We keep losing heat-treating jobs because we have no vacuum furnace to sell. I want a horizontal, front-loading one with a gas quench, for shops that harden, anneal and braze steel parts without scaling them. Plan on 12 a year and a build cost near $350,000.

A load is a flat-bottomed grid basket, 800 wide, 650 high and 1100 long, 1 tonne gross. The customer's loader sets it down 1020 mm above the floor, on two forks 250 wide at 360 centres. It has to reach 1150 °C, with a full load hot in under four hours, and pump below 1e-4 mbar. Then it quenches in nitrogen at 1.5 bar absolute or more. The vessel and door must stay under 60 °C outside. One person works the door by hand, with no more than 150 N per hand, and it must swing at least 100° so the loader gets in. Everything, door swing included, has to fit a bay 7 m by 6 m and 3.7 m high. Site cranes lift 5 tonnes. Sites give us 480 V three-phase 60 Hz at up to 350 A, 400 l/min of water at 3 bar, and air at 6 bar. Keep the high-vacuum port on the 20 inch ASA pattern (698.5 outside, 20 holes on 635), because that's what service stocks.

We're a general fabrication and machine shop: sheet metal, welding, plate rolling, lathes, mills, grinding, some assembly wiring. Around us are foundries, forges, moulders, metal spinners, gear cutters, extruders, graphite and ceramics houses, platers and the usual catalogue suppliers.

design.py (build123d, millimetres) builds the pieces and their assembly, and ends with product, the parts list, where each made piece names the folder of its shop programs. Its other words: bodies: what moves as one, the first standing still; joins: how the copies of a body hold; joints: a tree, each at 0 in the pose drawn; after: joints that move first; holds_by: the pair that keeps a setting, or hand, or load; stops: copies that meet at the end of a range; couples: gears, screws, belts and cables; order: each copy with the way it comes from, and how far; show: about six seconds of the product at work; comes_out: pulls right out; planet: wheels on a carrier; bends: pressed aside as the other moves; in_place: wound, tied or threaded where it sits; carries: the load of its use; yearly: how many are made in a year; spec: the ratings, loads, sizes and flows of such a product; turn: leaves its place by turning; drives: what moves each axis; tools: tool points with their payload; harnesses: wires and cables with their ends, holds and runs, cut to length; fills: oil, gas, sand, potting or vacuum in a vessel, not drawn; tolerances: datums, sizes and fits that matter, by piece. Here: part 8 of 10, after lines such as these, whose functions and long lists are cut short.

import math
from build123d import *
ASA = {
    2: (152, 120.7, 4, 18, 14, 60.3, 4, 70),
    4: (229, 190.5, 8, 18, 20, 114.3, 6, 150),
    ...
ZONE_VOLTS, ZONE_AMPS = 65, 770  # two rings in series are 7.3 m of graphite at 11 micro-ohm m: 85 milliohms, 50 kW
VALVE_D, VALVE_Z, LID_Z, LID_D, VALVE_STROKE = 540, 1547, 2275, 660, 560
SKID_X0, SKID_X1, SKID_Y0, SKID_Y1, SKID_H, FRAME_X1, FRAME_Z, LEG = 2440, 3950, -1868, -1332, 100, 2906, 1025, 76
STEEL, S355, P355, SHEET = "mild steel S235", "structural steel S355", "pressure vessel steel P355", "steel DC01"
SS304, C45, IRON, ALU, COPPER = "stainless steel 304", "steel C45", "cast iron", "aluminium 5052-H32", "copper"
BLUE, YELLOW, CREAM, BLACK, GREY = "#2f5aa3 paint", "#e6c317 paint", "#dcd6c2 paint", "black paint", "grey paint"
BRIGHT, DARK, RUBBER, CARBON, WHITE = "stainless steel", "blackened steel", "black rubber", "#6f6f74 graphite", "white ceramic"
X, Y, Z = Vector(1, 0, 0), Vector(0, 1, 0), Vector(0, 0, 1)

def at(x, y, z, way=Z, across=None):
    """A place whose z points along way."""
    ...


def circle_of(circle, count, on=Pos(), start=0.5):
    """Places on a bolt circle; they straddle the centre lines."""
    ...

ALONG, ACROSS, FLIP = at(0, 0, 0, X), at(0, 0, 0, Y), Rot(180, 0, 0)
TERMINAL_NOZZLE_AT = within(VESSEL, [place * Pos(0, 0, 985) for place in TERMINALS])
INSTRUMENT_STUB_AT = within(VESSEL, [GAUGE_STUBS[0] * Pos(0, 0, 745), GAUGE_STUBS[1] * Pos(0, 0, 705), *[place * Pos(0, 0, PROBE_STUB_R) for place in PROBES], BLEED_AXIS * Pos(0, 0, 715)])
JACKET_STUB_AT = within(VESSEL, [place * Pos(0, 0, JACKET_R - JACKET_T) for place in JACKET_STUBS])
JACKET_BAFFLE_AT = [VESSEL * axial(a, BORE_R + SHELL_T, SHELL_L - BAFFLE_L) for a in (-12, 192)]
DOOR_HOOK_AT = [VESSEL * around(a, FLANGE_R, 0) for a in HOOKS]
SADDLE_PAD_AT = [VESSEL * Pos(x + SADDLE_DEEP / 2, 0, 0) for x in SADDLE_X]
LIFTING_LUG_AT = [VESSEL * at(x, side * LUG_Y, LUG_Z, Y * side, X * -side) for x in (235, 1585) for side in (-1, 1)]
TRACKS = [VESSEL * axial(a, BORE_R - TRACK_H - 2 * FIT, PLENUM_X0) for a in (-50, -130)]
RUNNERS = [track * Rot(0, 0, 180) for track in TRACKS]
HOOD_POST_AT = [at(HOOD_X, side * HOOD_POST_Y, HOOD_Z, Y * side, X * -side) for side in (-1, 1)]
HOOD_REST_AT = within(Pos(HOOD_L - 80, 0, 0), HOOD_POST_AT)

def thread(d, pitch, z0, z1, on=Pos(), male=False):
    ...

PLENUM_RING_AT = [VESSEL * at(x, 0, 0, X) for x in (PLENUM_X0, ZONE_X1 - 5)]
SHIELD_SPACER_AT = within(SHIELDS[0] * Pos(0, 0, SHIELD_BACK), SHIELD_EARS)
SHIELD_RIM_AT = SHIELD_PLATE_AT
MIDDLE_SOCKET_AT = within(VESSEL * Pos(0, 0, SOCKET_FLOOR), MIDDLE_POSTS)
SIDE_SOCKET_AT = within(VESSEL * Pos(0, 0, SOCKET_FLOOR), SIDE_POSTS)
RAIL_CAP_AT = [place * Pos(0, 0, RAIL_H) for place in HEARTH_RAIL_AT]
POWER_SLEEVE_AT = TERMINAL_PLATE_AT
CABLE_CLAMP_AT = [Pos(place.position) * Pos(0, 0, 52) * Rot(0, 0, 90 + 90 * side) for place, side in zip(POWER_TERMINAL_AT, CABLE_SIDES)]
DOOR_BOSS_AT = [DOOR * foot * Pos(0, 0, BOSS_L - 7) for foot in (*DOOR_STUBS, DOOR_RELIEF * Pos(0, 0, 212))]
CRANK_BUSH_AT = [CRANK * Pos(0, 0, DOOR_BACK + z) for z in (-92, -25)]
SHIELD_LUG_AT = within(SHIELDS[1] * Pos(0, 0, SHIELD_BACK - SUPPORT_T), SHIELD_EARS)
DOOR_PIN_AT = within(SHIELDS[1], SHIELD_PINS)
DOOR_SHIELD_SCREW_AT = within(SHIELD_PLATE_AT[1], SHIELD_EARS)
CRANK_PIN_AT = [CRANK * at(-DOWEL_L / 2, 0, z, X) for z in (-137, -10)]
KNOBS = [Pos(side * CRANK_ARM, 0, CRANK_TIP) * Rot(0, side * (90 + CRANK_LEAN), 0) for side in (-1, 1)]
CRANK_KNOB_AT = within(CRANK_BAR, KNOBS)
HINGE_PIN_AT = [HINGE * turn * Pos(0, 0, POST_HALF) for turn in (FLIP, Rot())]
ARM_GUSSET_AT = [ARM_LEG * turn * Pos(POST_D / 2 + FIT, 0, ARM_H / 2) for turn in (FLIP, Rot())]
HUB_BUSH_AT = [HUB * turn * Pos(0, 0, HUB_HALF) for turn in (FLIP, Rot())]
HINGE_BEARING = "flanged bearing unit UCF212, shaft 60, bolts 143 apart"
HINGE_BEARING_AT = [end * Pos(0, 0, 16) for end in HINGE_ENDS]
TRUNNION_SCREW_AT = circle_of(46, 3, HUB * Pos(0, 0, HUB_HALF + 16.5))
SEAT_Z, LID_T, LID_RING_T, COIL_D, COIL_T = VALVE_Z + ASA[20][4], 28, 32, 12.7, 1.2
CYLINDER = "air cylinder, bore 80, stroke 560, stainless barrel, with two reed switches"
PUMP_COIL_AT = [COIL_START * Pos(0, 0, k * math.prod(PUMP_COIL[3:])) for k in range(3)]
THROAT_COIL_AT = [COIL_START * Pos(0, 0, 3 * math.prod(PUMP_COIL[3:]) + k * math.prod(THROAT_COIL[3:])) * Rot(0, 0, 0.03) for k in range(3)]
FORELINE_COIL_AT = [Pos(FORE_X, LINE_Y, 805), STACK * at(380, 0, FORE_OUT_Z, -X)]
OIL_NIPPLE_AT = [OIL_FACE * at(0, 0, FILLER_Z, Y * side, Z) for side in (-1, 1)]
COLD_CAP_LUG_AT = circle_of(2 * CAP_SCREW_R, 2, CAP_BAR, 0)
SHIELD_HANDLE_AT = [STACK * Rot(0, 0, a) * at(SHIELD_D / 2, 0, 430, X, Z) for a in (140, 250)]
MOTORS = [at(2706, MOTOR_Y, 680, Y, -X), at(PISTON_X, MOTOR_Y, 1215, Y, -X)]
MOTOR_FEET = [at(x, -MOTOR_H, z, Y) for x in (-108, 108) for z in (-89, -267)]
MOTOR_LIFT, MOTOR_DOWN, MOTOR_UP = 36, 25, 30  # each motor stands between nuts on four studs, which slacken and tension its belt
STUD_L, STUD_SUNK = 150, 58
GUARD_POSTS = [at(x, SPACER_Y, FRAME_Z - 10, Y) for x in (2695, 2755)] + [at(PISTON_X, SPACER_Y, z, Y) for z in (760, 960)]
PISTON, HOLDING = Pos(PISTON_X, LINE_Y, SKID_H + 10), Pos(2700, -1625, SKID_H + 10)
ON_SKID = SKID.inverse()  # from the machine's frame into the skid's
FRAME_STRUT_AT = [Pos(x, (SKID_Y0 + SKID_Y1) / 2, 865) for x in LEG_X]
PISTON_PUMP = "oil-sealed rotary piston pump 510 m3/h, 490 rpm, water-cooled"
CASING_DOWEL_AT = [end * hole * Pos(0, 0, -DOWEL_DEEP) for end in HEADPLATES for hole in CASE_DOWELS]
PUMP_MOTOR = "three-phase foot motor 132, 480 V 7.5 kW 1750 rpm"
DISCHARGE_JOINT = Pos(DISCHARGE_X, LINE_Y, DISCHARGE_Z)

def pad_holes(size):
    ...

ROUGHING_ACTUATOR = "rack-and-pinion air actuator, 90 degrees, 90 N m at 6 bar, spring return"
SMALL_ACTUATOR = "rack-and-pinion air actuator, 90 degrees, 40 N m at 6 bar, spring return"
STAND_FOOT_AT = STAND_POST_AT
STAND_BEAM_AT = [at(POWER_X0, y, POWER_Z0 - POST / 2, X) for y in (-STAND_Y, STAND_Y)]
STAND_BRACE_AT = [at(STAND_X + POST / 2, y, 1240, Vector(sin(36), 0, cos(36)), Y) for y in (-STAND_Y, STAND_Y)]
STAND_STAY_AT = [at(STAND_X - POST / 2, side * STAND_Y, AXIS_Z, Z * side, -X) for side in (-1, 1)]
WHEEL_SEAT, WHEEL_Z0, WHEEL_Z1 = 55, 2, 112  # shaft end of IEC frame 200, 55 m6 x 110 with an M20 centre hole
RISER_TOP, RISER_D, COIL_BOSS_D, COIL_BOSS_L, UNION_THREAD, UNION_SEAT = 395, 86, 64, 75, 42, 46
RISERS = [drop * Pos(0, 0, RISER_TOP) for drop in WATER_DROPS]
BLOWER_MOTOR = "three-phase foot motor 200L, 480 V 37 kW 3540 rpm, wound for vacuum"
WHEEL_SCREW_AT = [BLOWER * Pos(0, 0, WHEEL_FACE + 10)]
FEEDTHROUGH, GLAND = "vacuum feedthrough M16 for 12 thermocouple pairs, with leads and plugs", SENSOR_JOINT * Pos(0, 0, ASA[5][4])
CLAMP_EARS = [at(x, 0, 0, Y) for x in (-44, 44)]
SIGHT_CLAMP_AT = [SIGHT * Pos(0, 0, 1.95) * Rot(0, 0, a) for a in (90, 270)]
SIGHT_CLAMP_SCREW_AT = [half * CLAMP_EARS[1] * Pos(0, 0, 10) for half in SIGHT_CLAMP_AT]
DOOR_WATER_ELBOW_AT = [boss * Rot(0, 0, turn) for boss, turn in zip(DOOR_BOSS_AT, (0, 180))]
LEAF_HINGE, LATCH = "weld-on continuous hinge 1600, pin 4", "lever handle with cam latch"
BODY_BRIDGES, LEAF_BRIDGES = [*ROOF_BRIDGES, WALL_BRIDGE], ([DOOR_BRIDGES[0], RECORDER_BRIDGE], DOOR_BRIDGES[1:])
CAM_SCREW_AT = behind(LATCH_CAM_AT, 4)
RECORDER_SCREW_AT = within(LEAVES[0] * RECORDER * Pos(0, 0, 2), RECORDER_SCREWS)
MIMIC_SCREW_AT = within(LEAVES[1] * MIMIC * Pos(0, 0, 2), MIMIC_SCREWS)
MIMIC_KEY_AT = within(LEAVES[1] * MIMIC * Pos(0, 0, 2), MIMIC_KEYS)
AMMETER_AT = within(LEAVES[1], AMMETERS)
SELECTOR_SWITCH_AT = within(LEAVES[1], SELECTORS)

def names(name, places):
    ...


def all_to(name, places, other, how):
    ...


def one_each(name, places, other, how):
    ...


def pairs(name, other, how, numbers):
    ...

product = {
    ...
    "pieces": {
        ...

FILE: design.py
        "Power terminal": {"folder": "power_terminal", "material": COPPER, "finish": "copper", "threads": [thread(24, 3, -197, -173, male=True)]},
        "Terminal clamp": {"folder": "terminal_clamp", "material": "phenolic laminate", "finish": "brown plastic"},
        "Terminal screw": {"bought": "ISO4017 M8x55", "finish": DARK},
        "Cable clamp": {"folder": "cable_clamp", "material": COPPER, "finish": "copper"},
        "Water head": {"bought": "cascade water junction M20 x 1.5 with dip tube 10 x 200 and two hose tails", "material": "brass CW617N", "grams": 330, "finish": "brass", "threads": [thread(20, 1.5, -14, 0, male=True)]},
        "Jack panel": {"bought": "thermocouple jack panel, 12 ways, type K", "material": "ceramic", "grams": 600, "finish": "#c9c6bc ceramic"},
        "Door flange": {"folder": "door_flange", "material": P355, "finish": BLUE},
        "Door inner head": {"folder": "door_inner_head", "material": P355, "finish": CREAM},
        "Door outer head": {"folder": "door_outer_head", "material": P355, "finish": BLUE},
        "Trunnion": {"folder": "trunnion", "material": S355, "finish": "bright steel"},
        "Sight port": {"folder": "sight_port", "material": SS304, "finish": BRIGHT},
        "Sling lug": {"folder": "sling_lug", "material": STEEL, "finish": BLUE},
        "Unlock stop": {"folder": "unlock_stop", "material": STEEL, "finish": BLUE},
        "Crank bracket": {"folder": "crank_bracket", "material": STEEL, "finish": BLUE},
        "Crank sleeve": {"folder": "crank_sleeve", "material": STEEL, "finish": BLUE},
        "Crank bush": {"folder": "crank_bush", "material": "bronze CuSn12", "finish": "bronze"},
        "Shield lug": {"folder": "shield_lug", "material": STEEL, "finish": "steel"},
        "Door seal": {"bought": "double-lip door seal 21 x 16.5, 60 Shore A, vulcanised into a ring of 1856", "material": "rubber FKM", "grams": 2000, "finish": RUBBER},
        "Crank shaft": {"folder": "crank_shaft", "material": C45, "finish": "bright steel"},
        "Lock pinion": {"folder": "lock_pinion", "material": C45, "finish": "bright steel"},
        "Crank hub": {"folder": "crank_hub", "material": STEEL, "finish": "bright steel"},
        "Dowel pin": {"bought": "ISO2338 8x45", "finish": "bright steel"},
        "Crank bar": {"folder": "crank_bar", "material": STEEL, "finish": BLUE, "threads": [thread(14, 2, -20, 0, knob, male=True) for knob in KNOBS]},
        "Crank knob": {"bought": "ball knob 48, M14", "material": "bakelite", "grams": 70, "finish": "black plastic", "threads": [thread(14, 2, -20, 1)]},
        "Hinge post": {"folder": "hinge_post", "material": STEEL, "finish": BLUE},
        "Hinge pin": {"folder": "hinge_pin", "material": S355, "finish": BLUE},
        "Arm leg": {"folder": "arm_leg", "material": S355, "finish": BLUE},
        "Arm gusset": {"folder": "arm_gusset", "material": STEEL, "finish": BLUE},
        "Arm beam": {"folder": "arm_beam", "material": S355, "finish": BLUE},
        "Arm nose": {"folder": "arm_nose", "material": STEEL, "finish": BLUE},
        "Door hub": {"folder": "door_hub", "material": S355, "finish": BLUE},
        "Hub bush": {"folder": "hub_bush", "material": "bronze CuSn12", "finish": "bronze"},
        "Flange bearing unit housing": {"bought": HINGE_BEARING, "material": "cast iron", "grams": 3825, "finish": BLUE},
        "Flange bearing unit inner ring": {"bought": HINGE_BEARING, "material": "bearing steel 100Cr6", "grams": 675, "finish": "bright steel"},
        "Trunnion cap": {"folder": "trunnion_cap", "material": STEEL, "finish": DARK},
        "Hex screw M12x30": {"bought": "ISO4017 M12x30", "finish": DARK},
        "Bearing shim": {"folder": "bearing_shim", "material": STEEL, "finish": BLUE},
        "Swing stop": {"folder": "swing_stop", "material": S355, "finish": BLUE},
        "Swing buffer": {"bought": "rubber crane buffer 50 x 40 with stud M10 x 20, 100 J at 15 kN", "material": "rubber NR", "grams": 160, "finish": RUBBER, "threads": [thread(10, 1.5, -20, 0, male=True)]},
        "O-ring 560x7": {"bought": "ORING 560x7", "material": "rubber FKM", "finish": RUBBER},
        "Valve seat": {"folder": "valve_seat", "material": P355, "finish": BLUE},
        "Valve body": {"folder": "valve_body", "material": P355, "finish": BLUE},
        "Valve neck": {"folder": "valve_neck", "material": P355, "finish": BLUE},
        "Neck flange": {"folder": "neck_flange", "material": P355, "finish": BLUE},
        "Roughing stub": {"folder": "roughing_stub", "material": STEEL, "finish": BLUE},
        "Lid ring": {"folder": "lid_ring", "material": P355, "finish": BLUE},
        "Valve cooling tube": {"folder": "valve_cooling_tube", "material": COPPER, "finish": BLUE},
        "Disc seal": {"bought": "ORING 486x7", "material": "rubber FKM", "finish": RUBBER},
        "Valve disc": {"folder": "valve_disc", "material": P355, "finish": "bright steel"},
        "Valve lid": {"folder": "valve_lid", "material": P355, "finish": BLUE},
        "Hex screw M16x90": {"bought": "ISO4017 M16x90", "finish": "bright steel"},
        "Rod seal": {"bought": "ORING 25x4", "material": "rubber FKM", "finish": RUBBER},
        "Valve cylinder": {"bought": CYLINDER, "material": "stainless steel 304", "grams": 9000, "finish": BRIGHT},
        "Valve rod": {"bought": CYLINDER, "material": "stainless steel 304", "grams": 3800, "finish": "chrome", "threads": [thread(20, 1.5, SEAT_Z + 30 - LID_Z - LID_T, SEAT_Z + 60 - LID_Z - LID_T, male=True)]},
        "Eye bolt": {"bought": "eye bolt DIN 580 M16", "material": "mild steel S235", "grams": 280, "finish": BLUE, "threads": [thread(16, 2, 0, -27, male=True)]},
        "Port bolt": {"bought": "ISO4017 M24x60", "finish": DARK},
        "Pump body": {"folder": "pump_body", "material": SS304, "finish": BLUE},
        "Pump coil": {"folder": "pump_coil", "material": COPPER, "finish": BLUE},
        "Throat coil": {"folder": "throat_coil", "material": COPPER, "finish": BLUE},
        "Pump flange": {"folder": "pump_flange", "material": SS304, "finish": BLUE},
        "Boiler floor": {"folder": "boiler_floor", "material": SS304, "finish": BRIGHT},
        "Foreline elbow": {"folder": "foreline_elbow", "material": SS304, "finish": CREAM},
        "Foreline coil": {"folder": "foreline_coil", "material": COPPER, "finish": CREAM},
        "Oil port": {"folder": "oil_port", "material": SS304, "finish": CREAM},
        "Oil nipple": {"bought": "saddle-ended weld nipple 30 with screw cap", "material": SS304, "grams": 280, "finish": CREAM},
        "Oil glass": {"bought": "flanged oil level glass 150, with seal", "material": "stainless steel 304", "grams": 1500, "finish": CREAM},
        "Jet rod": {"folder": "jet_rod", "material": SS304, "finish": BRIGHT},
        "Boiler chimney": {"folder": "boiler_chimney", "material": ALU, "finish": "aluminium"},
        "Lower jet": {"folder": "lower_jet", "material": ALU, "finish": "aluminium"},
        "Middle jet": {"folder": "middle_jet", "material": ALU, "finish": "aluminium"},
        "Top jet": {"folder": "top_jet", "material": ALU, "finish": "aluminium"},
        "Cold cap": {"folder": "cold_cap", "material": COPPER, "finish": "copper"},
        "Cold cap bar": {"folder": "cold_cap_bar", "material": COPPER, "finish": "copper"},
        "Cold cap lug": {"folder": "cold_cap_lug", "material": SS304, "finish": BRIGHT},
        "Quick-cool band": {"folder": "quick_cool_band", "material": SS304, "finish": BRIGHT},
        "Hex nut M12": {"bought": "ISO4032 M12", "finish": BRIGHT},
        "Boiler heater": {"bought": "cast-in heater platen 480 V 12 kW with thermostat and thermal cut-out; cold ends 100 long, terminal head with ceramic block and angled gland", "material": "cast iron", "grams": 24800, "finish": DARK},
        "Boiler shield": {"folder": "boiler_shield", "material": SS304, "finish": CREAM},
        "Boiler pan": {"folder": "boiler_pan", "material": SS304, "finish": CREAM},
        "Shield handle": {"folder": "shield_handle", "material": SS304, "finish": CREAM},
        "Quick-cool union": {"folder": "quick_cool_union", "material": SS304, "finish": BRIGHT},
        "Pump flange bolt": {"bought": "ISO4017 M24x90", "finish": DARK},
        "Pump flange nut": {"bought": "ISO4032 M24", "finish": DARK},
        "Skid side": {"folder": "skid_side", "material": STEEL, "finish": BLUE},
        "Skid cross member": {"folder": "skid_cross_member", "material": STEEL, "finish": BLUE},
        "Frame leg": {"folder": "frame_leg", "material": STEEL, "finish": BLUE},
        "Skid deck": {"folder": "skid_deck", "material": STEEL, "finish": BLUE},
        "Holding pump": {"bought": "two-stage rotary vane pump 25 m3/h, 480 V 750 W, with mist filter", "material": "aluminium A356", "grams": 36000, "finish": CREAM},
        "Motor shelf": {"folder": "motor_shelf", "material": STEEL, "finish": BLUE},
        "Frame top": {"folder": "frame_top", "material": STEEL, "finish": BLUE, "threads": [thread(10, 1.5, -22, 0, ON_SKID * Pos(0, 0, -FRAME_Z) * post) for post in GUARD_POSTS[:2]]},
        "Frame brace": {"folder": "frame_brace", "material": STEEL, "finish": GREY},
        "Frame rail": {"folder": "frame_rail", "material": STEEL, "finish": BLUE},
        "Frame strut": {"folder": "frame_strut", "material": STEEL, "finish": BLUE},
        "Piston pump": {"bought": PISTON_PUMP, "material": "cast iron", "grams": 695000, "finish": BLUE, "threads": [thread(10, 1.5, -22, 0, PISTON.inverse() * post) for post in GUARD_POSTS[2:]] + [thread(12, 1.75, -MOTOR_LIFT - STUD_SUNK - 4, -MOTOR_LIFT, PISTON.inverse() * MOTORS[1] * foot) for foot in MOTOR_FEET] + [thread(16, 2, -24, 0, hole) for hole in circle_of(ASA[4][1], 8, PISTON.inverse() * DISCHARGE_JOINT)]},
        "Piston pump shaft": {"bought": PISTON_PUMP, "material": "steel C45", "grams": 4100, "finish": "bright steel"},
        "Booster casing": {"folder": "booster_casing", "material": IRON, "finish": BLUE},
        "Drive rotor": {"folder": "drive_rotor", "material": "ductile iron", "finish": "bright steel"},
        "Idler rotor": {"folder": "idler_rotor", "material": "ductile iron", "finish": "bright steel"},
        "Headplate": {"folder": "headplate", "material": IRON, "finish": BLUE},
        "Rotor seal": {"bought": "radial shaft seal DIN 3760 A 50 x 72 x 10", "material": "rubber FKM", "finish": RUBBER},
        "Rotor bearing outer ring": {"bought": "BEARING 6308", "finish": "bright steel"},
        "Rotor bearing inner ring": {"bought": "BEARING 6308", "finish": "bright steel"},
        "Bearing retainer": {"folder": "bearing_retainer", "material": STEEL, "finish": DARK},
        "Timing gear": {"folder": "timing_gear", "material": "alloy steel 42CrMo4", "finish": "bright steel"},
        "Gear cover": {"folder": "gear_cover", "material": IRON, "finish": BLUE},
        "Rotor shim": {"folder": "rotor_shim", "material": C45, "finish": "bright steel"},
        "Wave spring": {"bought": "wave spring for bearings of 90, free height 6, 350 N at 3", "material": "spring steel", "grams": 15, "finish": DARK},
        "Oil slinger": {"folder": "oil_slinger", "material": "alloy steel 42CrMo4", "finish": "bright steel"},
        "Drive end cover": {"folder": "drive_end_cover", "material": STEEL, "finish": BLUE},
        "Casing screw": {"bought": "ISO4762 M10x130", "finish": BLUE},
        "Casing seal": {"bought": "O-ring 353 x 4", "material": "rubber FKM", "grams": 26, "finish": RUBBER},
        "Oil plug": {"bought": "collar plug DIN 910 M12 x 1.5 with captive FKM sealing ring", "material": STEEL, "grams": 22, "finish": "zinc steel", "threads": [thread(12, 1.5, -12, 0, male=True)]},
        "Stud M12x150": {"bought": "threaded stud DIN 976 M12x150, 8.8", "material": "bolt steel 23MnB4", "grams": 110, "finish": "zinc steel", "threads": [thread(12, 1.75, 0, STUD_L, male=True)]},
        "Pump motor": {"bought": PUMP_MOTOR, "material": "cast iron", "grams": 58000, "finish": BLUE},
        "Pump motor cowl": {"bought": PUMP_MOTOR, "material": "steel DC01", "grams": 1200, "finish": YELLOW},
        "Pump motor shaft": {"bought": PUMP_MOTOR, "material": "steel C45", "grams": 3800, "finish": "bright steel"},
        "Pulley key": {"bought": "parallel key DIN 6885 B 10x8x36", "material": "steel C45", "grams": 22, "finish": "bright steel"},
        "Booster motor pulley": {"folder": "booster_motor_pulley", "material": IRON, "finish": DARK},
        "Small pulley": {"folder": "small_pulley", "material": IRON, "finish": DARK},
        "Flywheel": {"folder": "flywheel", "material": IRON, "finish": DARK},
        "Booster belt": {"bought": "banded V-belt 2 x SPA, short", "material": "rubber CR", "grams": 350, "finish": RUBBER},
        "Piston belt": {"bought": "banded V-belt 2 x SPA, long", "material": "rubber CR", "grams": 600, "finish": RUBBER},
        "Guard post": {"folder": "guard_post", "material": STEEL, "finish": "zinc steel", "threads": [thread(10, 1.5, -18, 0, male=True)]},
        "Booster guard": {"folder": "booster_guard", "material": SHEET, "finish": YELLOW},
        "Booster guard rim": {"folder": "booster_guard_rim", "material": SHEET, "finish": YELLOW},
        "Piston guard": {"folder": "piston_guard", "material": SHEET, "finish": YELLOW},
        "Piston guard rim": {"folder": "piston_guard_rim", "material": SHEET, "finish": YELLOW},
        "Booster guard back": {"folder": "booster_guard_back", "material": SHEET, "finish": YELLOW},
        "Piston guard back": {"folder": "piston_guard_back", "material": SHEET, "finish": YELLOW},
        "Pump terminal box": {"bought": "steel terminal enclosure 250 x 252 x 117 with terminals", "material": "steel DC01", "grams": 4500, "finish": BLUE},
        "Roughing flange": {"folder": "roughing_flange", "material": STEEL, "finish": BLUE},
        "Foreline flange": {"folder": "foreline_flange", "material": STEEL, "finish": BLUE},
        "Holding flange": {"folder": "holding_flange", "material": STEEL, "finish": BLUE},
        "Inlet flange": {"folder": "inlet_flange", "material": STEEL, "finish": BLUE},
        "Outlet flange": {"folder": "outlet_flange", "material": STEEL, "finish": BLUE},
        "O-ring 150x7": {"bought": "ORING 150x7", "material": "rubber FKM", "finish": RUBBER},
        "Roughing valve body": {"folder": "roughing_valve_body", "material": STEEL, "finish": BLUE},
        "Roughing seat": {"bought": "cartridge seat of a 6 in butterfly valve", "material": "rubber FKM", "finish": RUBBER},
        "Roughing disc": {"folder": "roughing_disc", "material": SS304, "finish": BRIGHT},
        "Roughing stem": {"folder": "roughing_stem", "material": "stainless steel 420", "finish": BRIGHT},
        "Roughing actuator shaft": {"bought": ROUGHING_ACTUATOR, "material": "steel C45", "grams": 300, "finish": "yellow plastic"},
        "Roughing actuator": {"bought": ROUGHING_ACTUATOR, "material": "aluminium 6063-T6", "grams": 5200, "finish": BLACK, "threads": [thread(6, 1, -24, -10, hole) for hole in pad_holes(6)]},
        "Cap screw M6x20": {"bought": "ISO4762 M6x20", "finish": BRIGHT},
        "Booster seal": {"bought": "ORING 240x7", "material": "rubber FKM", "finish": RUBBER},
        "Booster inlet": {"folder": "booster_inlet", "material": STEEL, "finish": BLUE},
        "Lower drop": {"folder": "lower_drop", "material": STEEL, "finish": BLUE},
        "Coupling ring": {"folder": "coupling_ring", "material": STEEL, "finish": BLUE},
        "Coupling sleeve": {"bought": "rubber vacuum sleeve 6 in with two band clips", "material": "rubber NBR", "grams": 700, "finish": BLUE},
        "Foreline riser": {"folder": "foreline_riser", "material": STEEL, "finish": BLUE},
        "Holding stub": {"folder": "holding_stub", "material": STEEL, "finish": BLUE},
        "Foreline valve body": {"folder": "foreline_valve_body", "material": STEEL, "finish": BLUE},
        "Foreline seat": {"bought": "cartridge seat of a 4 in butterfly valve", "material": "rubber FKM", "finish": RUBBER},
        "Foreline disc": {"folder": "foreline_disc", "material": SS304, "finish": BRIGHT},
        "Foreline stem": {"folder": "foreline_stem", "material": "stainless steel 420", "finish": BRIGHT},
        "Small actuator shaft": {"bought": SMALL_ACTUATOR, "material": "steel C45", "grams": 300, "finish": "yellow plastic"},
        "Small actuator": {"bought": SMALL_ACTUATOR, "material": "aluminium 6063-T6", "grams": 2600, "finish": BLACK, "threads": [thread(6, 1, -24, -10, hole) for hole in pad_holes(4)]},
        "Holding valve body": {"folder": "holding_valve_body", "material": STEEL, "finish": BLUE},
        "Holding seat": {"bought": "cartridge seat of a 2 in butterfly valve", "material": "rubber FKM", "finish": RUBBER},
        "Holding disc": {"folder": "holding_disc", "material": SS304, "finish": BRIGHT},
        "Holding stem": {"folder": "holding_stem", "material": "stainless steel 420", "finish": BRIGHT},
        "Roughing header": {"folder": "roughing_header", "material": STEEL, "finish": BLUE},
        "Foreline stub": {"folder": "foreline_stub", "material": STEEL, "finish": BLUE},
        "Upper drop": {"folder": "upper_drop", "material": STEEL, "finish": BLUE},
        "Hex nut M16": {"bought": "ISO4032 M16", "finish": BLUE},
        "Holding pipe": {"folder": "holding_pipe", "material": STEEL, "finish": BLUE},
        "Holding spout": {"folder": "holding_spout", "material": STEEL, "finish": BLUE},
        "Foreline gauge": {"bought": "thermocouple vacuum gauge tube on an elbow, 5 V 1 W; captive FKM O-ring", "material": "stainless steel 304", "grams": 200, "finish": "#d9c65a paint", "threads": [thread(16, 1.5, -18, 0, male=True)]},
        "Roughing valve bolt": {"bought": "ISO4017 M20x90", "finish": "bright steel"},
        "Holding hose": {"bought": "wire-reinforced vacuum hose 58.5 bore with two worm-drive clips", "material": "rubber NBR", "grams": 1500, "finish": "#4f83b8 rubber"},
        "Booster outlet": {"folder": "booster_outlet", "material": STEEL, "finish": BLUE},
        "Discharge drop": {"folder": "discharge_drop", "material": STEEL, "finish": BLUE},
        "Hex screw M20x45": {"bought": "ISO4017 M20x45", "finish": BLUE},
        "Stand post": {"folder": "stand_post", "material": STEEL, "finish": BLUE},
        "Stand tie": {"folder": "stand_tie", "material": STEEL, "finish": BLUE},
        "Foot plate": {"folder": "foot_plate", "material": STEEL, "finish": BLUE},
        "Stand beam": {"folder": "stand_beam", "material": STEEL, "finish": BLUE},
        "Stand brace": {"folder": "stand_brace", "material": STEEL, "finish": BLUE},
        "Stand stay": {"folder": "stand_stay", "material": STEEL, "finish": BLUE},
        "Cooler seal flange": {"folder": "cooler_seal_flange", "material": STEEL, "finish": BLUE},
        "Cooler flange": {"folder": "cooler_flange", "material": STEEL, "finish": BLUE},
        "Cooler cover": {"folder": "cooler_cover", "material": P355, "finish": BLUE},
        "Cooler seal": {"bought": "ORING 940x7", "material": "rubber FKM", "finish": RUBBER},
        "Duct flange": {"folder": "duct_flange", "material": STEEL, "finish": BLUE},
        "Duct seal": {"bought": "ORING 360x7", "material": "rubber FKM", "finish": RUBBER},
        "Exchanger shell": {"folder": "exchanger_shell", "material": P355, "finish": BLUE},
        "Coil tray": {"folder": "coil_tray", "material": STEEL, "finish": "steel"},
        "Duct coil": {"folder": "duct_coil", "material": COPPER, "finish": BLUE},
        "Coil baffle": {"folder": "coil_baffle", "material": STEEL, "finish": "steel"},
        "Cooling coil": {"bought": "finned water coil 300 kW, copper tubes and fins, 560 x 480 x 570, with two corrugated risers M42 x 2", "material": "copper", "grams": 153000, "finish": "copper", "threads": [thread(UNION_THREAD, 2, -28, 0, riser) for riser in RISERS]},
        "Coil boss": {"folder": "coil_boss", "material": STEEL, "finish": BLUE},
        "Coil union": {"bought": "bulkhead union M42 x 2 to 1 1/2 in weld socket, 16 bar, with captive EPDM rings on stud and cone", "material": STEEL, "grams": 1400, "finish": BLUE, "threads": [thread(UNION_THREAD, 2, -COIL_BOSS_L - 24, -COIL_BOSS_L + 10, male=True)]},
        "Hot duct neck": {"folder": "hot_duct_neck", "material": STEEL, "finish": CREAM},
        "Hot duct knee": {"folder": "hot_duct_knee", "material": STEEL, "finish": CREAM},
        "Hot duct": {"folder": "hot_duct", "material": STEEL, "finish": CREAM},
        "Blower shell": {"folder": "blower_shell", "material": P355, "finish": BLUE},
        "Blower bed": {"folder": "blower_bed", "material": STEEL, "finish": "steel"},
        "Blower motor": {"bought": BLOWER_MOTOR, "material": "cast iron", "grams": 227000, "finish": GREY},
        "Blower motor shaft": {"bought": BLOWER_MOTOR, "material": "steel C45", "grams": 18000, "finish": "bright steel", "threads": [thread(20, 2.5, WHEEL_Z1 - 42, WHEEL_Z1)]},
        "Blower key": {"bought": "parallel key DIN 6885 B 16x10x90", "material": "steel C45", "grams": 113, "finish": "bright steel"},
        "Blower partition": {"folder": "blower_partition", "material": STEEL, "finish": "steel"},
        "Blower wheel": {"folder": "blower_wheel", "material": "aluminium A356", "finish": "aluminium"},
        "Wheel washer": {"folder": "wheel_washer", "material": S355, "finish": "steel"},
        "Return neck": {"folder": "return_neck", "material": STEEL, "finish": BLUE},
        "Hex screw M16x45": {"bought": "ISO4017 M16x45", "finish": BLUE},
        "Cooler foot": {"folder": "cooler_foot", "material": STEEL, "finish": BLUE},
        "Cooler sole": {"folder": "cooler_sole", "material": STEEL, "finish": BLUE},
        "Cooler box pad": {"folder": "cooler_box_pad", "material": STEEL, "finish": BLUE},
        "Blower feedthrough": {"bought": "weld-in vacuum feedthrough, four poles, 1 kV 75 A", "material": SS304, "grams": 400, "finish": BRIGHT},
        "Blower terminal box": {"bought": "steel terminal enclosure 230 x 205 x 130 with sealed motor bushings", "material": "steel DC01", "grams": 5000, "finish": BLUE},
        "Cooler terminal box": {"bought": "steel terminal enclosure 190 x 205 x 80 with terminals", "material": "steel DC01", "grams": 2500, "finish": BLUE},
        "Blower conduit": {"folder": "blower_conduit", "material": STEEL, "finish": BLUE},
        "Vent pipe": {"folder": "vent_pipe", "material": STEEL, "finish": BLUE},
        "Gas valve": {"bought": "vacuum ball valve 1 1/2 in, weld ends, tight both ways from 1e-6 mbar to 16 bar, with spring-to-shut actuator 120 V 20 W, 3 s", "material": "stainless steel 304", "grams": 7500, "finish": BLUE},
        "Vent stack": {"folder": "vent_stack", "material": STEEL, "finish": BLUE},
        "Return duct": {"folder": "return_duct", "material": STEEL, "finish": BLUE},
        "Return riser": {"folder": "return_riser", "material": STEEL, "finish": BLUE},
        "Return leg": {"folder": "return_leg", "material": STEEL, "finish": BLUE},
        "Drain drop": {"folder": "drain_drop", "material": STEEL, "finish": BLUE},
        "Feed drop": {"folder": "feed_drop", "material": STEEL, "finish": BLUE},
        "Drain manifold": {"folder": "drain_manifold", "material": STEEL, "finish": BLUE},
        "Return nipple": {"folder": "return_nipple", "material": STEEL, "finish": BLUE},
        "Drain cap": {"folder": "drain_cap", "material": STEEL, "finish": BLUE},
        "Drain union": {"bought": "socket-weld pipe union 3 in", "material": "mild steel S235", "grams": 4200, "finish": BLUE},
        "Feed manifold": {"folder": "feed_manifold", "material": STEEL, "finish": BLUE},
        "Feed cap": {"folder": "feed_cap", "material": STEEL, "finish": BLUE},
        "Water valve": {"bought": "socket-weld gate valve 2 in, 16 bar, drawn open", "material": "cast steel", "grams": 7000, "finish": BLUE},
        "Feed riser": {"folder": "feed_riser", "material": STEEL, "finish": BLUE},
        "Flow switch plate": {"folder": "flow_switch_plate", "material": STEEL, "finish": BLUE},
        "Tank shell": {"folder": "tank_shell", "material": P355, "finish": BLUE},
        "Tank head": {"folder": "tank_head", "material": P355, "finish": BLUE},
        "Tank filling valve": {"bought": "weld-in nitrogen filling valve 3/4 in with regulator, set to 13 bar, and gauge 0 to 25 bar", "material": "stainless steel 304", "grams": 1800, "finish": BRIGHT},
        "Tank leg": {"folder": "tank_leg", "material": STEEL, "finish": BLUE},
        "Tank pipe": {"folder": "tank_pipe", "material": STEEL, "finish": BLUE},
        "Tank safety valve": {"bought": "spring safety valve 3/4 in for nitrogen, set to 14 bar, weld end", "material": "cast steel", "grams": 2600, "finish": GREY},
        "Tank stop valve": {"bought": "lockable ball valve 1 1/2 in, 40 bar, weld ends", "material": "cast steel", "grams": 3200, "finish": BLUE},
        "Backfill pipe": {"folder": "backfill_pipe", "material": STEEL, "finish": BLUE},
        "Power floor": {"folder": "power_floor", "material": STEEL, "finish": CREAM},
        "Transformer": {"bought": f"water-cooled furnace transformer 50 kVA, 480 V to {ZONE_VOLTS} V, with thyristor controller and 125 A fuses", "material": "electrical steel M400-50A", "grams": 270000, "finish": GREY},
        "Contactor": {"bought": "fused three-pole contactor 480 V 225 A with double line terminals, coil 120 V", "material": "PA6-GF30 V0", "grams": 7500, "finish": "dark grey plastic"},
        "Blower starter": {"bought": "fused three-pole motor starter 480 V 37 kW: fuses 70 A, overload relay 57 A, coil 120 V", "material": "PA6-GF30 V0", "grams": 3500, "finish": "dark grey plastic"},
        "Main breaker": {"bought": "lockable three-pole isolator with breaker 480 V 300 A, shrouded terminals, undervoltage release 120 V", "material": "PA6-GF30 V0", "grams": 6500, "finish": "black plastic"},
        "Mains gland": {"bought": "cable gland M63 x 1.5", "material": "PA6 V0", "grams": 110, "finish": "grey plastic", "threads": [thread(63, 1.5, -12, 0, male=True)]},
        "Power wall": {"folder": "power_wall", "material": SHEET, "finish": BLUE},
        "Power lid": {"folder": "power_lid", "material": SHEET, "finish": BLUE},
        "Button screw M6x12": {"bought": "ISO7380 M6x12", "finish": BLUE},
        "Terminal hood": {"folder": "terminal_hood", "material": SHEET, "finish": YELLOW},
        "Hood end": {"folder": "hood_end", "material": SHEET, "finish": YELLOW},
        "Hex screw M12x16": {"bought": "ISO4017 M12x16", "finish": DARK},
        "Hood pin": {"bought": "locking pin 10 x 25 with knob", "material": SS304, "grams": 90, "finish": BRIGHT},
        "Box bracket": {"folder": "box_bracket", "material": STEEL, "finish": BLUE},
        "Gas bleed valve": {"bought": "partial pressure gas set: two vacuum solenoid valves 120 V 10 W, each with its own lead in one conduit body, and a needle valve; captive FKM O-ring", "material": "brass CW617N", "grams": 3200, "finish": BLUE, "threads": [thread(16, 1.5, -18, 0, male=True)]},
        "Junction box": {"folder": "junction_box", "material": SHEET, "finish": BLUE},
        "Terminal strip": {"bought": "54 three-way terminals 600 V 30 A with bridges, on a rail", "material": "PA6 V0", "grams": 650, "finish": "grey plastic"},
        "Conduit fitting": {"bought": "snap-in fitting for flexible conduit, hole 22", "material": "zinc", "finish": BRIGHT},
        "Box lip": {"folder": "box_lip", "material": STEEL, "finish": BLUE},
        "Box cover": {"folder": "box_cover", "material": SHEET, "finish": BLUE},
        "Box hinge": {"bought": "weld-on continuous hinge 460", "material": "steel DC01", "grams": 200, "finish": BLUE},
        "Wireway elbow": {"bought": "steel wireway elbow 65 x 65", "material": "steel DC01", "grams": 900, "finish": BLUE},
        "Wireway": {"folder": "wireway", "material": STEEL, "finish": BLUE},
        "Wireway bracket": {"folder": "wireway_bracket", "material": STEEL, "finish": BLUE},
        "Service plate": {"folder": "service_plate", "material": STEEL, "finish": BLUE},
        "Pressure switch": {"bought": "window pressure switch, made between two set points of 0.3 to 4 bar, 120 V 5 A", "material": "aluminium A380", "grams": 900, "finish": BLUE},

        "Solenoid bank": {"bought": "stack of six 5/2 solenoid valves, 120 V 8 W each, with push-in outlets and an M16 x 1.5 inlet", "material": "aluminium A380", "grams": 9000, "finish": BLUE, "threads": [thread(16, 1.5, 0, 20, at(10, 0, 44, Y))]},
        "Air elbow": {"folder": "air_elbow", "material": STEEL, "finish": BLUE, "threads": [thread(16, 1.5, 92, 110, male=True), thread(16, 1.5, 72, 90, ALONG, True)]},
        "Air set": {"bought": "air service unit: lock-out valve, filter-regulator with gauge, lubricator, check valve", "material": "zinc", "grams": 2400, "finish": "#55607a paint", "threads": [thread(16, 1.5, 72, 92, ALONG), thread(16, 1.5, 400, 420, ALONG)]},
        "Air pipe": {"folder": "air_pipe", "material": STEEL, "finish": BLUE, "threads": [thread(16, 1.5, 0, 18, male=True)]},
        "Air receiver": {"bought": "steel air receiver 3 l, 10 bar, with weld-on bracket", "material": "steel DC01", "grams": 2800, "finish": BLUE},
        "Probe box pad": {"folder": "probe_box_pad", "material": STEEL, "finish": BLUE},
        "Probe box": {"bought": "thermocouple junction box 130 x 80 x 60", "material": "aluminium A380", "grams": 600, "finish": BLUE},
        "Thermocouple": {"bought": "type S thermocouple in an alumina sheath, with vacuum gland and plug; captive FKM O-ring", "material": "ceramic Al2O3", "grams": 260, "finish": WHITE, "threads": [thread(16, 1.5, -18, 0, male=True)]},
        "Vacuum gauge": {"bought": "full-range Pirani and cold-cathode vacuum gauge, 1000 to 1e-8 mbar, 24 V 2 W, on an M16 adapter; captive FKM O-ring", "material": "stainless steel 304", "grams": 900, "finish": BRIGHT, "threads": [thread(16, 1.5, -18, 0, male=True)]},
        "Dial gauge": {"bought": "compound pressure gauge 80, -1 to 2 bar, with transmitter 4 to 20 mA, 24 V; captive FKM O-ring", "material": "stainless steel 304", "grams": 400, "finish": BRIGHT, "threads": [thread(16, 1.5, -18, 0, male=True)]},
        "Sensor port cover": {"folder": "sensor_port_cover", "material": STEEL, "finish": BLUE},
        "Sensor gland": {"bought": FEEDTHROUGH + "; captive FKM O-ring", "material": "stainless steel 304", "grams": 410, "finish": "#ecd21c plastic", "threads": [thread(16, 1.5, -20, 0, male=True)]},
        "Relief valve": {"bought": "flanged vacuum-tight relief valve 4 in, air-loaded, set to 1.2 bar", "material": "cast steel", "grams": 24000, "finish": BLUE},
        "Door switch": {"bought": "limit switch with side plunger, 120 V 5 A, positive opening", "material": "zinc", "grams": 450, "finish": BLUE},
        "Sight ring": {"bought": "KF40 centring ring with O-ring", "material": "stainless steel 304", "grams": 25, "finish": BRIGHT},
        "Sight glass": {"bought": "KF40 viewport, quartz", "material": "stainless steel 304", "grams": 110, "finish": BRIGHT},
        "Sight clamp": {"bought": "half of a bolted KF40 clamp", "material": "aluminium A380", "grams": 65, "finish": "aluminium", "threads": [thread(6, 1, 0.5, 10, CLAMP_EARS[0])]},
        "Door water elbow": {"bought": "hose elbow M16; captive FKM O-ring", "material": "brass CW617N", "grams": 120, "finish": BLUE, "threads": [thread(16, 1.5, -18, 0, male=True)]},
        "Door relief valve": {"bought": "water relief valve 4 bar, M16; captive FKM O-ring", "material": "brass CW617N", "grams": 600, "finish": "brass", "threads": [thread(16, 1.5, -18, 0, male=True)]},
        "Cabinet body": {"folder": "cabinet_body", "material": SHEET, "finish": BLUE},
        "Vacuum readout": {"bought": "bench readout for a vacuum gauge, 120 V 15 W", "material": "steel DC01", "grams": 1800, "finish": "#b9bab0 paint"},
        "Alarm sounder": {"bought": "snap-in alarm sounder, 120 V 6 W", "material": "PC-ABS V0", "grams": 250, "finish": "grey plastic"},
        "Eye nut plate": {"folder": "eye_nut_plate", "material": STEEL, "finish": BLUE},
        "Plate rail": {"folder": "plate_rail", "material": STEEL, "finish": GREY},
        "Mounting plate": {"folder": "mounting_plate", "material": "galvanised steel DX51D", "finish": "zinc steel"},
        "Mounting rail": {"bought": "mounting rail EN 60715 TH 35 x 7.5 x 1000", "material": "galvanised steel DX51D", "finish": "zinc steel"},
        "Wire duct": {"bought": "slotted wiring duct 100 x 100 x 1000", "material": "PVC", "finish": "grey plastic"},
        "Isolator": {"bought": "lockable three-pole isolator with breaker 480 V 50 A", "material": "PA6 V0", "grams": 800, "finish": "black plastic"},
        "Motor starter": {"bought": "motor starter 480 V, 1 to 16 A: breaker and contactor, push-in line terminals, coil 120 V", "material": "PA6 V0", "grams": 900, "finish": "grey plastic"},
        "Starter busbar": {"bought": "insulated plug-in three-phase comb busbar 63 A with two feeder terminals for 25 mm2", "material": "PA6 V0", "grams": 320, "finish": "light grey plastic"},
        "Circuit breaker": {"bought": "two-pole circuit breaker 480 V 8 A", "material": "PA6 V0", "grams": 240, "finish": "white plastic"},
        "DC supply": {"bought": "rail power supply 120 V to 24 V 5 A", "material": "PC V0", "grams": 600, "finish": "grey plastic"},
        "Safety relay": {"bought": "emergency stop relay 24 V 2 W, contacts 6 A", "material": "PA6 V0", "grams": 200, "finish": "yellow plastic"},
        "Controller": {"bought": "programmable controller 24 V 15 W, 32 inputs, 32 relay outputs", "material": "PC-ABS V0", "grams": 700, "finish": "dark grey plastic"},
        "Control transformer": {"bought": "control transformer 480 V to 120 V, 1 kVA", "material": "electrical steel M400-50A", "grams": 12000, "finish": BLACK},
        "Hex screw M8x14": {"bought": "ISO4017 M8x14", "finish": "zinc steel"},
        "Cabinet front": {"folder": "cabinet_front", "material": SHEET, "finish": BLUE},
        "Cabinet hinge": {"bought": LEAF_HINGE, "material": "steel DC01", "grams": 600, "finish": BLUE},
        "Cabinet hinge leaf": {"bought": LEAF_HINGE, "material": "steel DC01", "grams": 450, "finish": BLUE},
        "Latch housing": {"bought": LATCH, "material": "zinc", "grams": 120, "finish": "chrome"},
        "Cabinet handle": {"bought": LATCH, "material": "zinc", "grams": 260, "finish": "chrome", "threads": [thread(6, 1, -24.2, -10)]},
        "Latch cam": {"folder": "latch_cam", "material": STEEL, "finish": "zinc steel"},
        "Left cabinet door": {"folder": "left_cabinet_door", "material": SHEET, "finish": BLUE},
        "Recorder plate": {"folder": "recorder_plate", "material": SHEET, "finish": "#3d5f94 paint"},
        "Recorder": {"bought": "paperless recorder 288 x 288, 120 V 40 W", "material": "ABS", "grams": 7000, "finish": "#9aa0ab plastic"},
        "Programmer": {"bought": "temperature programmer 192 x 144, type S, three event relays, 120 V 25 W", "material": "ABS", "grams": 1800, "finish": "#2f7fa3 plastic"},
        "High-limit unit": {"bought": "over-temperature limit controller 100 x 100, type S, limit and alarm relays, 120 V 8 W", "material": "ABS", "grams": 500, "finish": "black plastic"},
        "Right cabinet door": {"folder": "right_cabinet_door", "material": SHEET, "finish": BLUE},
        "Mimic panel": {"folder": "mimic_panel", "material": ALU, "finish": "#c9c8c2 paint"},
        "Button screw M5x8": {"bought": "ISO7380 M5x8", "finish": BRIGHT},
        "Mimic key": {"bought": "square lit push button 24 V 1 W", "material": "PC", "grams": 25, "finish": "#5a1f1c plastic"},
        "Alarm lamps": {"bought": "annunciator with seven lamps 24 V 7 W", "material": "PC", "grams": 200, "finish": "#8a2420 plastic"},
        "Vacuum controller": {"bought": "vacuum gauge controller 240 x 94, 120 V 30 W", "material": "ABS", "grams": 1400, "finish": "#1d3f7c plastic"},
        "Ammeter": {"bought": "moving-iron panel ammeter 150 A, 106 x 92", "material": "ABS", "grams": 250, "finish": "#d8d8dc plastic"},
        "Selector switch": {"bought": "selector switch 22, two positions", "material": "PA6", "grams": 70, "finish": "black plastic"},
        "Stop button": {"bought": "emergency stop button 22, head 55, two opening contacts", "material": "PA6", "grams": 90, "finish": "red plastic"},
        "Big conduit body": {"bought": "steel conduit body LB 2 in", "material": "cast steel", "grams": 2800, "finish": BLUE},
        "Small conduit body": {"bought": "steel conduit body LB 1 1/4 in", "material": "cast steel", "grams": 1300, "finish": BLUE},
        "Control riser": {"folder": "control_riser", "material": STEEL, "finish": BLUE},
        "Control conduit": {"folder": "control_conduit", "material": STEEL, "finish": BLUE},
        "Control drop": {"folder": "control_drop", "material": STEEL, "finish": BLUE},
        "Conduit spacer": {"folder": "conduit_spacer", "material": STEEL, "finish": BLUE},
        "Signal conduit": {"folder": "signal_conduit", "material": STEEL, "finish": BLUE},
        "Conduit riser": {"folder": "conduit_riser", "material": STEEL, "finish": BLUE},
        "Firing conduit": {"folder": "firing_conduit", "material": STEEL, "finish": BLUE},
        "Skid conduit": {"folder": "skid_conduit", "material": STEEL, "finish": BLUE},
        "Tie bridge": {"folder": "tie_bridge", "material": SHEET, "finish": BLUE},
    },
    "bodies": {
        "frame": [],
        "door": ["Shield plate-2", "Shield rim-2", "Shield blanket-2", "Shield liner-2", "Door flange-1", "Door inner head-1", "Door outer head-1",
            "Trunnion-1", "Sight port-1", *names("Threaded boss", DOOR_BOSS_AT), "Sling lug-1", "Unlock stop-1", "Crank bracket-1",
            "Crank sleeve-1", *names("Crank bush", CRANK_BUSH_AT), *names("Shield lug", SHIELD_LUG_AT), *names("Retainer pin", DOOR_PIN_AT), *names("Hex screw M10x20", DOOR_SHIELD_SCREW_AT),
            "Door seal-1", "Trunnion cap-1", *names("Hex screw M12x30", TRUNNION_SCREW_AT), "Sight ring-1", "Sight glass-1",
            *names("Sight clamp", SIGHT_CLAMP_AT), *names("Cap screw M6x20", SIGHT_CLAMP_SCREW_AT), *names("Door water elbow", DOOR_WATER_ELBOW_AT),
            "Door relief valve-1"],
        "crank": ["Crank shaft-1", "Lock pinion-1", "Crank hub-1", *names("Dowel pin", CRANK_PIN_AT), "Crank bar-1", *names("Crank knob", CRANK_KNOB_AT)],
        "arm": ["Hinge post-1", *names("Hinge pin", HINGE_PIN_AT), "Arm leg-1", *names("Arm gusset", ARM_GUSSET_AT), "Arm beam-1", "Arm nose-1",
            "Door hub-1", *names("Hub bush", HUB_BUSH_AT), *names("Flange bearing unit inner ring", HINGE_BEARING_AT)],
        "main disc": ["Disc seal-1", "Valve disc-1", "Valve rod-1"],
        "piston pump": ["Piston pump shaft-1", "Pulley key-4", "Flywheel-1"],
        "drive rotor": ["Drive rotor-1", "Rotor bearing inner ring-1", "Rotor bearing inner ring-2", "Timing gear-1", "Oil slinger-1", "Pulley key-5", "Pulley key-2", "Small pulley-1"],
        "idler rotor": ["Idler rotor-1", "Rotor bearing inner ring-3", "Rotor bearing inner ring-4", "Timing gear-2", "Pulley key-6"],
        "booster motor": ["Pump motor shaft-1", "Pulley key-1", "Booster motor pulley-1"],
        "piston motor": ["Pump motor shaft-2", "Pulley key-3", "Small pulley-2"],
        "roughing disc": ["Roughing disc-1", "Roughing stem-1", "Roughing actuator shaft-1"],
        "foreline disc": ["Foreline disc-1", "Foreline stem-1", "Small actuator shaft-1"],
        "holding disc": ["Holding disc-1", "Holding stem-1", "Small actuator shaft-2"],
        "blower": ["Blower motor shaft-1", "Blower key-1", "Blower wheel-1", "Wheel washer-1", *names("Hex screw M20x45", WHEEL_SCREW_AT)],
        "hood": ["Terminal hood-1", "Hood end-1"],
        "hood pin": ["Hood pin-1"],
        "left leaf": ["Cabinet hinge leaf-1", "Latch housing-1", "Left cabinet door-1", "Recorder plate-1", *names("Button screw M5x8", RECORDER_SCREW_AT),
            "Recorder-1", "Programmer-1", "High-limit unit-1", *names("Tie bridge", LEAF_BRIDGES[0])],
        "right leaf": ["Cabinet hinge leaf-2", "Latch housing-2", "Right cabinet door-1", "Mimic panel-1", *names("Button screw M5x8", MIMIC_SCREW_AT),
            *names("Mimic key", MIMIC_KEY_AT), "Alarm lamps-1", "Vacuum controller-1", *names("Ammeter", AMMETER_AT),
            *names("Selector switch", SELECTOR_SWITCH_AT), "Stop button-1", *names("Tie bridge", LEAF_BRIDGES[1])],
        "left handle": ["Cabinet handle-1", "Latch cam-1", *names("Button screw M6x12", CAM_SCREW_AT[:1])],
        "right handle": ["Cabinet handle-2", "Latch cam-2", *names("Button screw M6x12", CAM_SCREW_AT[1:])],
    },
    "joins": [
        ["Vessel flange-1", "Inner shell-1", "weld"],
        ["Rear inner head-1", "Inner shell-1", "weld"],
        ["Jacket-1", "Vessel flange-1", "weld"],
        ["Rear outer head-1", "Jacket-1", "weld"],
        ["Pumping nozzle-1", "Inner shell-1", "weld"],
        ["Pumping nozzle-1", "Jacket-1", "weld"],
        ["Sensor nozzle-1", "Inner shell-1", "weld"],
        ["Sensor nozzle-1", "Jacket-1", "weld"],
        ["Gas inlet nozzle-1", "Inner shell-1", "weld"],
        ["Gas inlet nozzle-1", "Jacket-1", "weld"],
        ["Inlet seal-1", "Gas inlet nozzle-1", "clamp"],
        ["Gas outlet nozzle-1", "Rear inner head-1", "weld"],
        ["Gas outlet nozzle-1", "Rear outer head-1", "weld"],
        *all_to("Terminal nozzle", TERMINAL_NOZZLE_AT, "Inner shell-1", "weld"),
        *all_to("Terminal nozzle", TERMINAL_NOZZLE_AT, "Jacket-1", "weld"),
        *all_to("Instrument stub", INSTRUMENT_STUB_AT, "Inner shell-1", "weld"),
        *all_to("Instrument stub", INSTRUMENT_STUB_AT, "Jacket-1", "weld"),
        *all_to("Jacket stub", JACKET_STUB_AT, "Jacket-1", "weld"),
        ["Threaded boss-1", "Jacket-1", "weld"],
        ["Threaded boss-2", "Foreline riser-1", "weld"],
        ["Duct coil-1", "Gas outlet nozzle-1", "solder"],
        *all_to("Jacket baffle", JACKET_BAFFLE_AT, "Inner shell-1", "weld"),
        *all_to("Door hook", DOOR_HOOK_AT, "Vessel flange-1", "weld"),
        ["Lock sector-1", "Vessel flange-1", "weld"],
        *all_to("Saddle pad", SADDLE_PAD_AT, "Jacket-1", "weld"),
        *pairs("Saddle plate", "Saddle pad", "weld", [(1, 1), (2, 1), (3, 2), (4, 2)]),
        *pairs("Saddle edge", "Saddle plate", "weld", [(1, 1), (1, 2), (2, 1), (2, 2), (3, 3), (3, 4), (4, 3), (4, 4)]),
        *pairs("Saddle web", "Saddle plate", "weld", [(1, 1), (1, 2), (2, 1), (2, 2), (3, 3), (3, 4), (4, 3), (4, 4)]),
        *pairs("Saddle foot", "Saddle plate", "weld", [(1, 1), (1, 2), (2, 1), (2, 2), (3, 3), (3, 4), (4, 3), (4, 4)]),
        *pairs("Tie rail", "Saddle plate", "weld", [(1, 1), (1, 2), (1, 3), (1, 4), (2, 1), (2, 2), (2, 3), (2, 4)]),
        *all_to("Lifting lug", LIFTING_LUG_AT, "Jacket-1", "weld"),
        ["Lower hinge bracket-1", "Vessel flange-1", "weld"],
        ["Lower hinge bracket-1", "Jacket-1", "weld"],
        ["Upper hinge bracket-1", "Vessel flange-1", "weld"],
        ["Upper hinge bracket-1", "Jacket-1", "weld"],
        ["Hinge gusset-1", "Lower hinge bracket-1", "weld"],
        ["Hinge gusset-1", "Jacket-1", "weld"],
        ["Hinge gusset-2", "Upper hinge bracket-1", "weld"],
        ["Hinge gusset-2", "Jacket-1", "weld"],
        *all_to("Zone track", TRACKS, "Inner shell-1", "weld"),
        ["Jack bracket-1", "Inner shell-1", "weld"],
        ["Port flange-1", "Pumping nozzle-1", "weld"],
        ["Relief nozzle-1", "Inner shell-1", "weld"],
        ["Relief nozzle-1", "Jacket-1", "weld"],
        ["Tapped flange-1", "Relief nozzle-1", "weld"],
        ["Sensor flange-1", "Sensor nozzle-1", "weld"],
        ["Duct seal flange-1", "Gas outlet nozzle-1", "weld"],
        *all_to("Hood post", HOOD_POST_AT, "Jacket-1", "weld"),
        *all_to("Hood rest", HOOD_REST_AT, "Jacket-1", "weld"),
        *all_to("Plenum ring", PLENUM_RING_AT, "Support cylinder-1", "weld"),
        *pairs("Plenum shell", "Plenum ring", "weld", [(1, 1), (1, 2)]),
        *all_to("Zone track", RUNNERS, "Plenum shell-1", "weld"),
        *all_to("Shield spacer", SHIELD_SPACER_AT, "Plenum ring-2", "weld"),
        *all_to("Shield spacer", SHIELD_SPACER_AT, "Shield plate-1", "weld"),
        *one_each("Shield rim", SHIELD_RIM_AT, "Shield plate", "weld"),
        *all_to("Middle socket", MIDDLE_SOCKET_AT, "Support cylinder-1", "weld"),
        *all_to("Middle socket", MIDDLE_SOCKET_AT, "Plenum shell-1", "weld"),
        *all_to("Side socket", SIDE_SOCKET_AT, "Support cylinder-1", "weld"),
        *all_to("Side socket", SIDE_SOCKET_AT, "Plenum shell-1", "weld"),
        *pairs("Hearth post", "Middle socket", "rests", [(k + 5, k) for k in range(1, 6)]),
        *pairs("Hearth post", "Side socket", "rests", [(k + 5 * (k > 5), k) for k in range(1, 11)]),
        *pairs("Hearth rail", "Hearth post", "rests", [(k // 5 + 1, k + 1) for k in range(15)]),
        *one_each("Rail cap", RAIL_CAP_AT, "Hearth rail", "rests"),
        *one_each("Power sleeve", POWER_SLEEVE_AT, "Terminal plate", "rests"),
        *one_each("Cable clamp", CABLE_CLAMP_AT, "Power terminal", "clamp"),
        ["Door inner head-1", "Door flange-1", "weld"],
        ["Door outer head-1", "Door flange-1", "weld"],
        ["Trunnion-1", "Door inner head-1", "weld"],
        ["Trunnion-1", "Door outer head-1", "weld"],
        ["Sight port-1", "Door inner head-1", "weld"],
        ["Sight port-1", "Door outer head-1", "weld"],
        *all_to("Threaded boss", DOOR_BOSS_AT, "Door outer head-1", "weld"),
        ["Sling lug-1", "Door outer head-1", "weld"],
        ["Bearing shim-1", "Lower hinge bracket-1", "weld"],
        ["Bearing shim-2", "Upper hinge bracket-1", "weld"],
        ["Unlock stop-1", "Door flange-1", "weld"],
        ["Door seal-1", "Door flange-1", "press"],
        ["Crank bracket-1", "Door flange-1", "weld"],
        ["Crank sleeve-1", "Crank bracket-1", "weld"],
        *all_to("Crank bush", CRANK_BUSH_AT, "Crank sleeve-1", "press"),
        *all_to("Shield lug", SHIELD_LUG_AT, "Door inner head-1", "weld"),
        *all_to("Dowel pin", CRANK_PIN_AT, "Crank shaft-1", "press"),
        ["Crank bar-1", "Crank hub-1", "weld"],
        *all_to("Hinge pin", HINGE_PIN_AT, "Hinge post-1", "weld"),
        ["Arm leg-1", "Hinge post-1", "weld"],
        *all_to("Arm gusset", ARM_GUSSET_AT, "Hinge post-1", "weld"),
        *all_to("Arm gusset", ARM_GUSSET_AT, "Arm leg-1", "weld"),
        ["Arm beam-1", "Arm leg-1", "weld"],
        ["Arm nose-1", "Arm beam-1", "weld"],
        ["Door hub-1", "Arm beam-1", "weld"],
        *all_to("Hub bush", HUB_BUSH_AT, "Door hub-1", "press"),
        *one_each("Flange bearing unit inner ring", HINGE_BEARING_AT, "Hinge pin", "press"),
        ["Swing stop-1", "Lower hinge bracket-1", "weld"],
        ["Valve body-1", "Valve seat-1", "weld"],
        ["Valve neck-1", "Valve body-1", "weld"],
        ["Neck flange-1", "Valve neck-1", "weld"],
        ["Roughing stub-1", "Valve body-1", "weld"],
        ["Lid ring-1", "Valve body-1", "weld"],
        ["Valve cooling tube-1", "Valve body-1", "solder"],
        ["Disc seal-1", "Valve disc-1", "press"],
        *all_to("Pump coil", PUMP_COIL_AT, "Pump body-1", "solder"),
        *all_to("Throat coil", THROAT_COIL_AT, "Pump body-1", "solder"),
        ["Pump flange-1", "Pump body-1", "weld"],
        ["Boiler floor-1", "Pump body-1", "weld"],
        ["Foreline elbow-1", "Pump body-1", "weld"],
        *all_to("Foreline coil", FORELINE_COIL_AT, "Foreline elbow-1", "solder"),
        ["Tapped flange-3", "Foreline elbow-1", "weld"],
        ["Oil port-1", "Pump body-1", "weld"],
        *all_to("Oil nipple", OIL_NIPPLE_AT, "Oil port-1", "weld"),
        ["Jet rod-1", "Boiler floor-1", "weld"],
        ["Boiler chimney-1", "Jet rod-1", "rests"],
        ["Lower jet-1", "Jet rod-1", "rests"],
        ["Middle jet-1", "Jet rod-1", "rests"],
        ["Cold cap-1", "Cold cap bar-1", "braze"],
        *all_to("Cold cap lug", COLD_CAP_LUG_AT, "Pump body-1", "weld"),
        ["Boiler pan-1", "Boiler shield-1", "weld"],
        *all_to("Shield handle", SHIELD_HANDLE_AT, "Boiler shield-1", "weld"),
        ["Quick-cool band-1", "Boiler floor-1", "weld"],
        *pairs("Skid cross member", "Skid side", "weld", [(1, 1), (1, 2), (2, 1), (2, 2), (3, 1), (3, 2)]),
        *pairs("Frame leg", "Skid side", "weld", [(1, 1), (2, 2), (3, 1), (4, 2)]),
        *pairs("Skid deck", "Skid cross member", "weld", [(1, 1), (1, 2), (1, 3)]),
        *pairs("Motor shelf", "Frame leg", "weld", [(1, 1), (1, 2), (1, 3), (1, 4)]),
        *pairs("Frame top", "Frame leg", "weld", [(1, 1), (1, 2), (1, 3), (1, 4)]),
        *pairs("Frame brace", "Frame leg", "weld", [(1, 1), (1, 2)]),
        *pairs("Frame rail", "Frame leg", "weld", [(1, 1), (1, 2), (2, 3), (2, 4)]),
        *one_each("Frame strut", FRAME_STRUT_AT, "Frame rail", "weld"),
        *all_to("Frame strut", FRAME_STRUT_AT, "Frame top-1", "weld"),
        *pairs("Rotor bearing inner ring", "Drive rotor", "press", [(1, 1), (2, 1)]),
        *pairs("Rotor bearing inner ring", "Idler rotor", "press", [(3, 1), (4, 1)]),
        *pairs("Rotor seal", "Headplate", "press", [(1, 1), (2, 1), (3, 2), (4, 2)]),
        ["Oil slinger-1", "Drive rotor-1", "press"],
        ["Rotor seal-5", "Drive end cover-1", "press"],
        *[[f"{valve} seat-1", f"{valve} valve body-1", "press"] for valve in ("Roughing", "Foreline", "Holding")],
        *all_to("Dowel pin", CASING_DOWEL_AT, "Booster casing-1", "press"),
        ["Timing gear-1", "Drive rotor-1", "press"],
        ["Timing gear-2", "Idler rotor-1", "press"],
        ["Booster motor pulley-1", "Pump motor shaft-1", "press"],
        ["Small pulley-1", "Drive rotor-1", "press"],
        ["Small pulley-2", "Pump motor shaft-2", "press"],
        ["Flywheel-1", "Piston pump shaft-1", "press"],
        ["Booster guard rim-1", "Booster guard-1", "weld"],
        ["Piston guard rim-1", "Piston guard-1", "weld"],
        ["Roughing flange-1", "Roughing stub-1", "weld"],
        ["Roughing flange-2", "Roughing header-1", "weld"],
        *pairs("Foreline flange", "Foreline riser", "weld", [(1, 1), (2, 1)]),
        ["Tapped flange-2", "Foreline stub-1", "weld"],
        ["Foreline flange-3", "Discharge drop-1", "weld"],
        ["Holding flange-1", "Holding stub-1", "weld"],
        ["Holding flange-2", "Holding pipe-1", "weld"],
        ["Inlet flange-1", "Booster inlet-1", "weld"],
        ["Outlet flange-1", "Booster outlet-1", "weld"],
        ["Lower drop-1", "Booster inlet-1", "weld"],
        ["Coupling ring-1", "Lower drop-1", "weld"],
        ["Coupling ring-2", "Upper drop-1", "weld"],
        ["Holding stub-1", "Foreline riser-1", "weld"],
        ["Foreline stub-1", "Roughing header-1", "weld"],
        ["Upper drop-1", "Roughing header-1", "weld"],
        ["Holding spout-1", "Holding pipe-1", "weld"],
        ["Holding hose-1", "Holding spout-1", "press"],
        ["Holding hose-1", "Holding pump-1", "press"],
        ["Discharge drop-1", "Booster outlet-1", "weld"],
        *pairs("Stand tie", "Stand post", "weld", [(1, 1), (1, 2), (2, 1), (2, 2)]),
        *pairs("Stand tie", "Tie rail", "weld", [(1, 1), (1, 2)]),
        *one_each("Foot plate", STAND_FOOT_AT, "Stand post", "weld"),
        *one_each("Stand beam", STAND_BEAM_AT, "Stand post", "weld"),
        *one_each("Stand brace", STAND_BRACE_AT, "Stand post", "weld"),
        *one_each("Stand brace", STAND_BRACE_AT, "Stand beam", "weld"),
        *one_each("Stand stay", STAND_STAY_AT, "Stand post", "weld"),
        *all_to("Stand stay", STAND_STAY_AT, "Rear outer head-1", "weld"),
        ["Cooler seal flange-1", "Cooler cover-1", "weld"],
        ["Cooler seal flange-2", "Exchanger shell-1", "weld"],
        ["Cooler seal flange-3", "Blower shell-1", "weld"],
        ["Cooler flange-3", "Cooler cover-2", "weld"],
        ["Cooler flange-1", "Exchanger shell-1", "weld"],
        ["Cooler flange-2", "Blower shell-1", "weld"],
        ["Duct flange-1", "Hot duct-1", "weld"],
        ["Duct flange-2", "Return duct-1", "weld"],
        ["Return leg-1", "Gas inlet nozzle-1", "weld"],
        ["Coil tray-1", "Exchanger shell-1", "weld"],
        ["Coil baffle-1", "Exchanger shell-1", "weld"],
        ["Coil baffle-1", "Coil tray-1", "weld"],
        ["Hot duct neck-1", "Exchanger shell-1", "weld"],
        ["Hot duct knee-1", "Hot duct neck-1", "weld"],
        ["Hot duct-1", "Hot duct knee-1", "weld"],
        ["Blower bed-1", "Blower shell-1", "weld"],
        ["Blower partition-1", "Blower shell-1", "weld"],
        ["Blower wheel-1", "Blower motor shaft-1", "press"],
        ["Return neck-1", "Blower shell-1", "weld"],
        ["Return neck-1", "Duct seal flange-2", "weld"],
        ["Sling lug-2", "Cooler flange-3", "weld"],
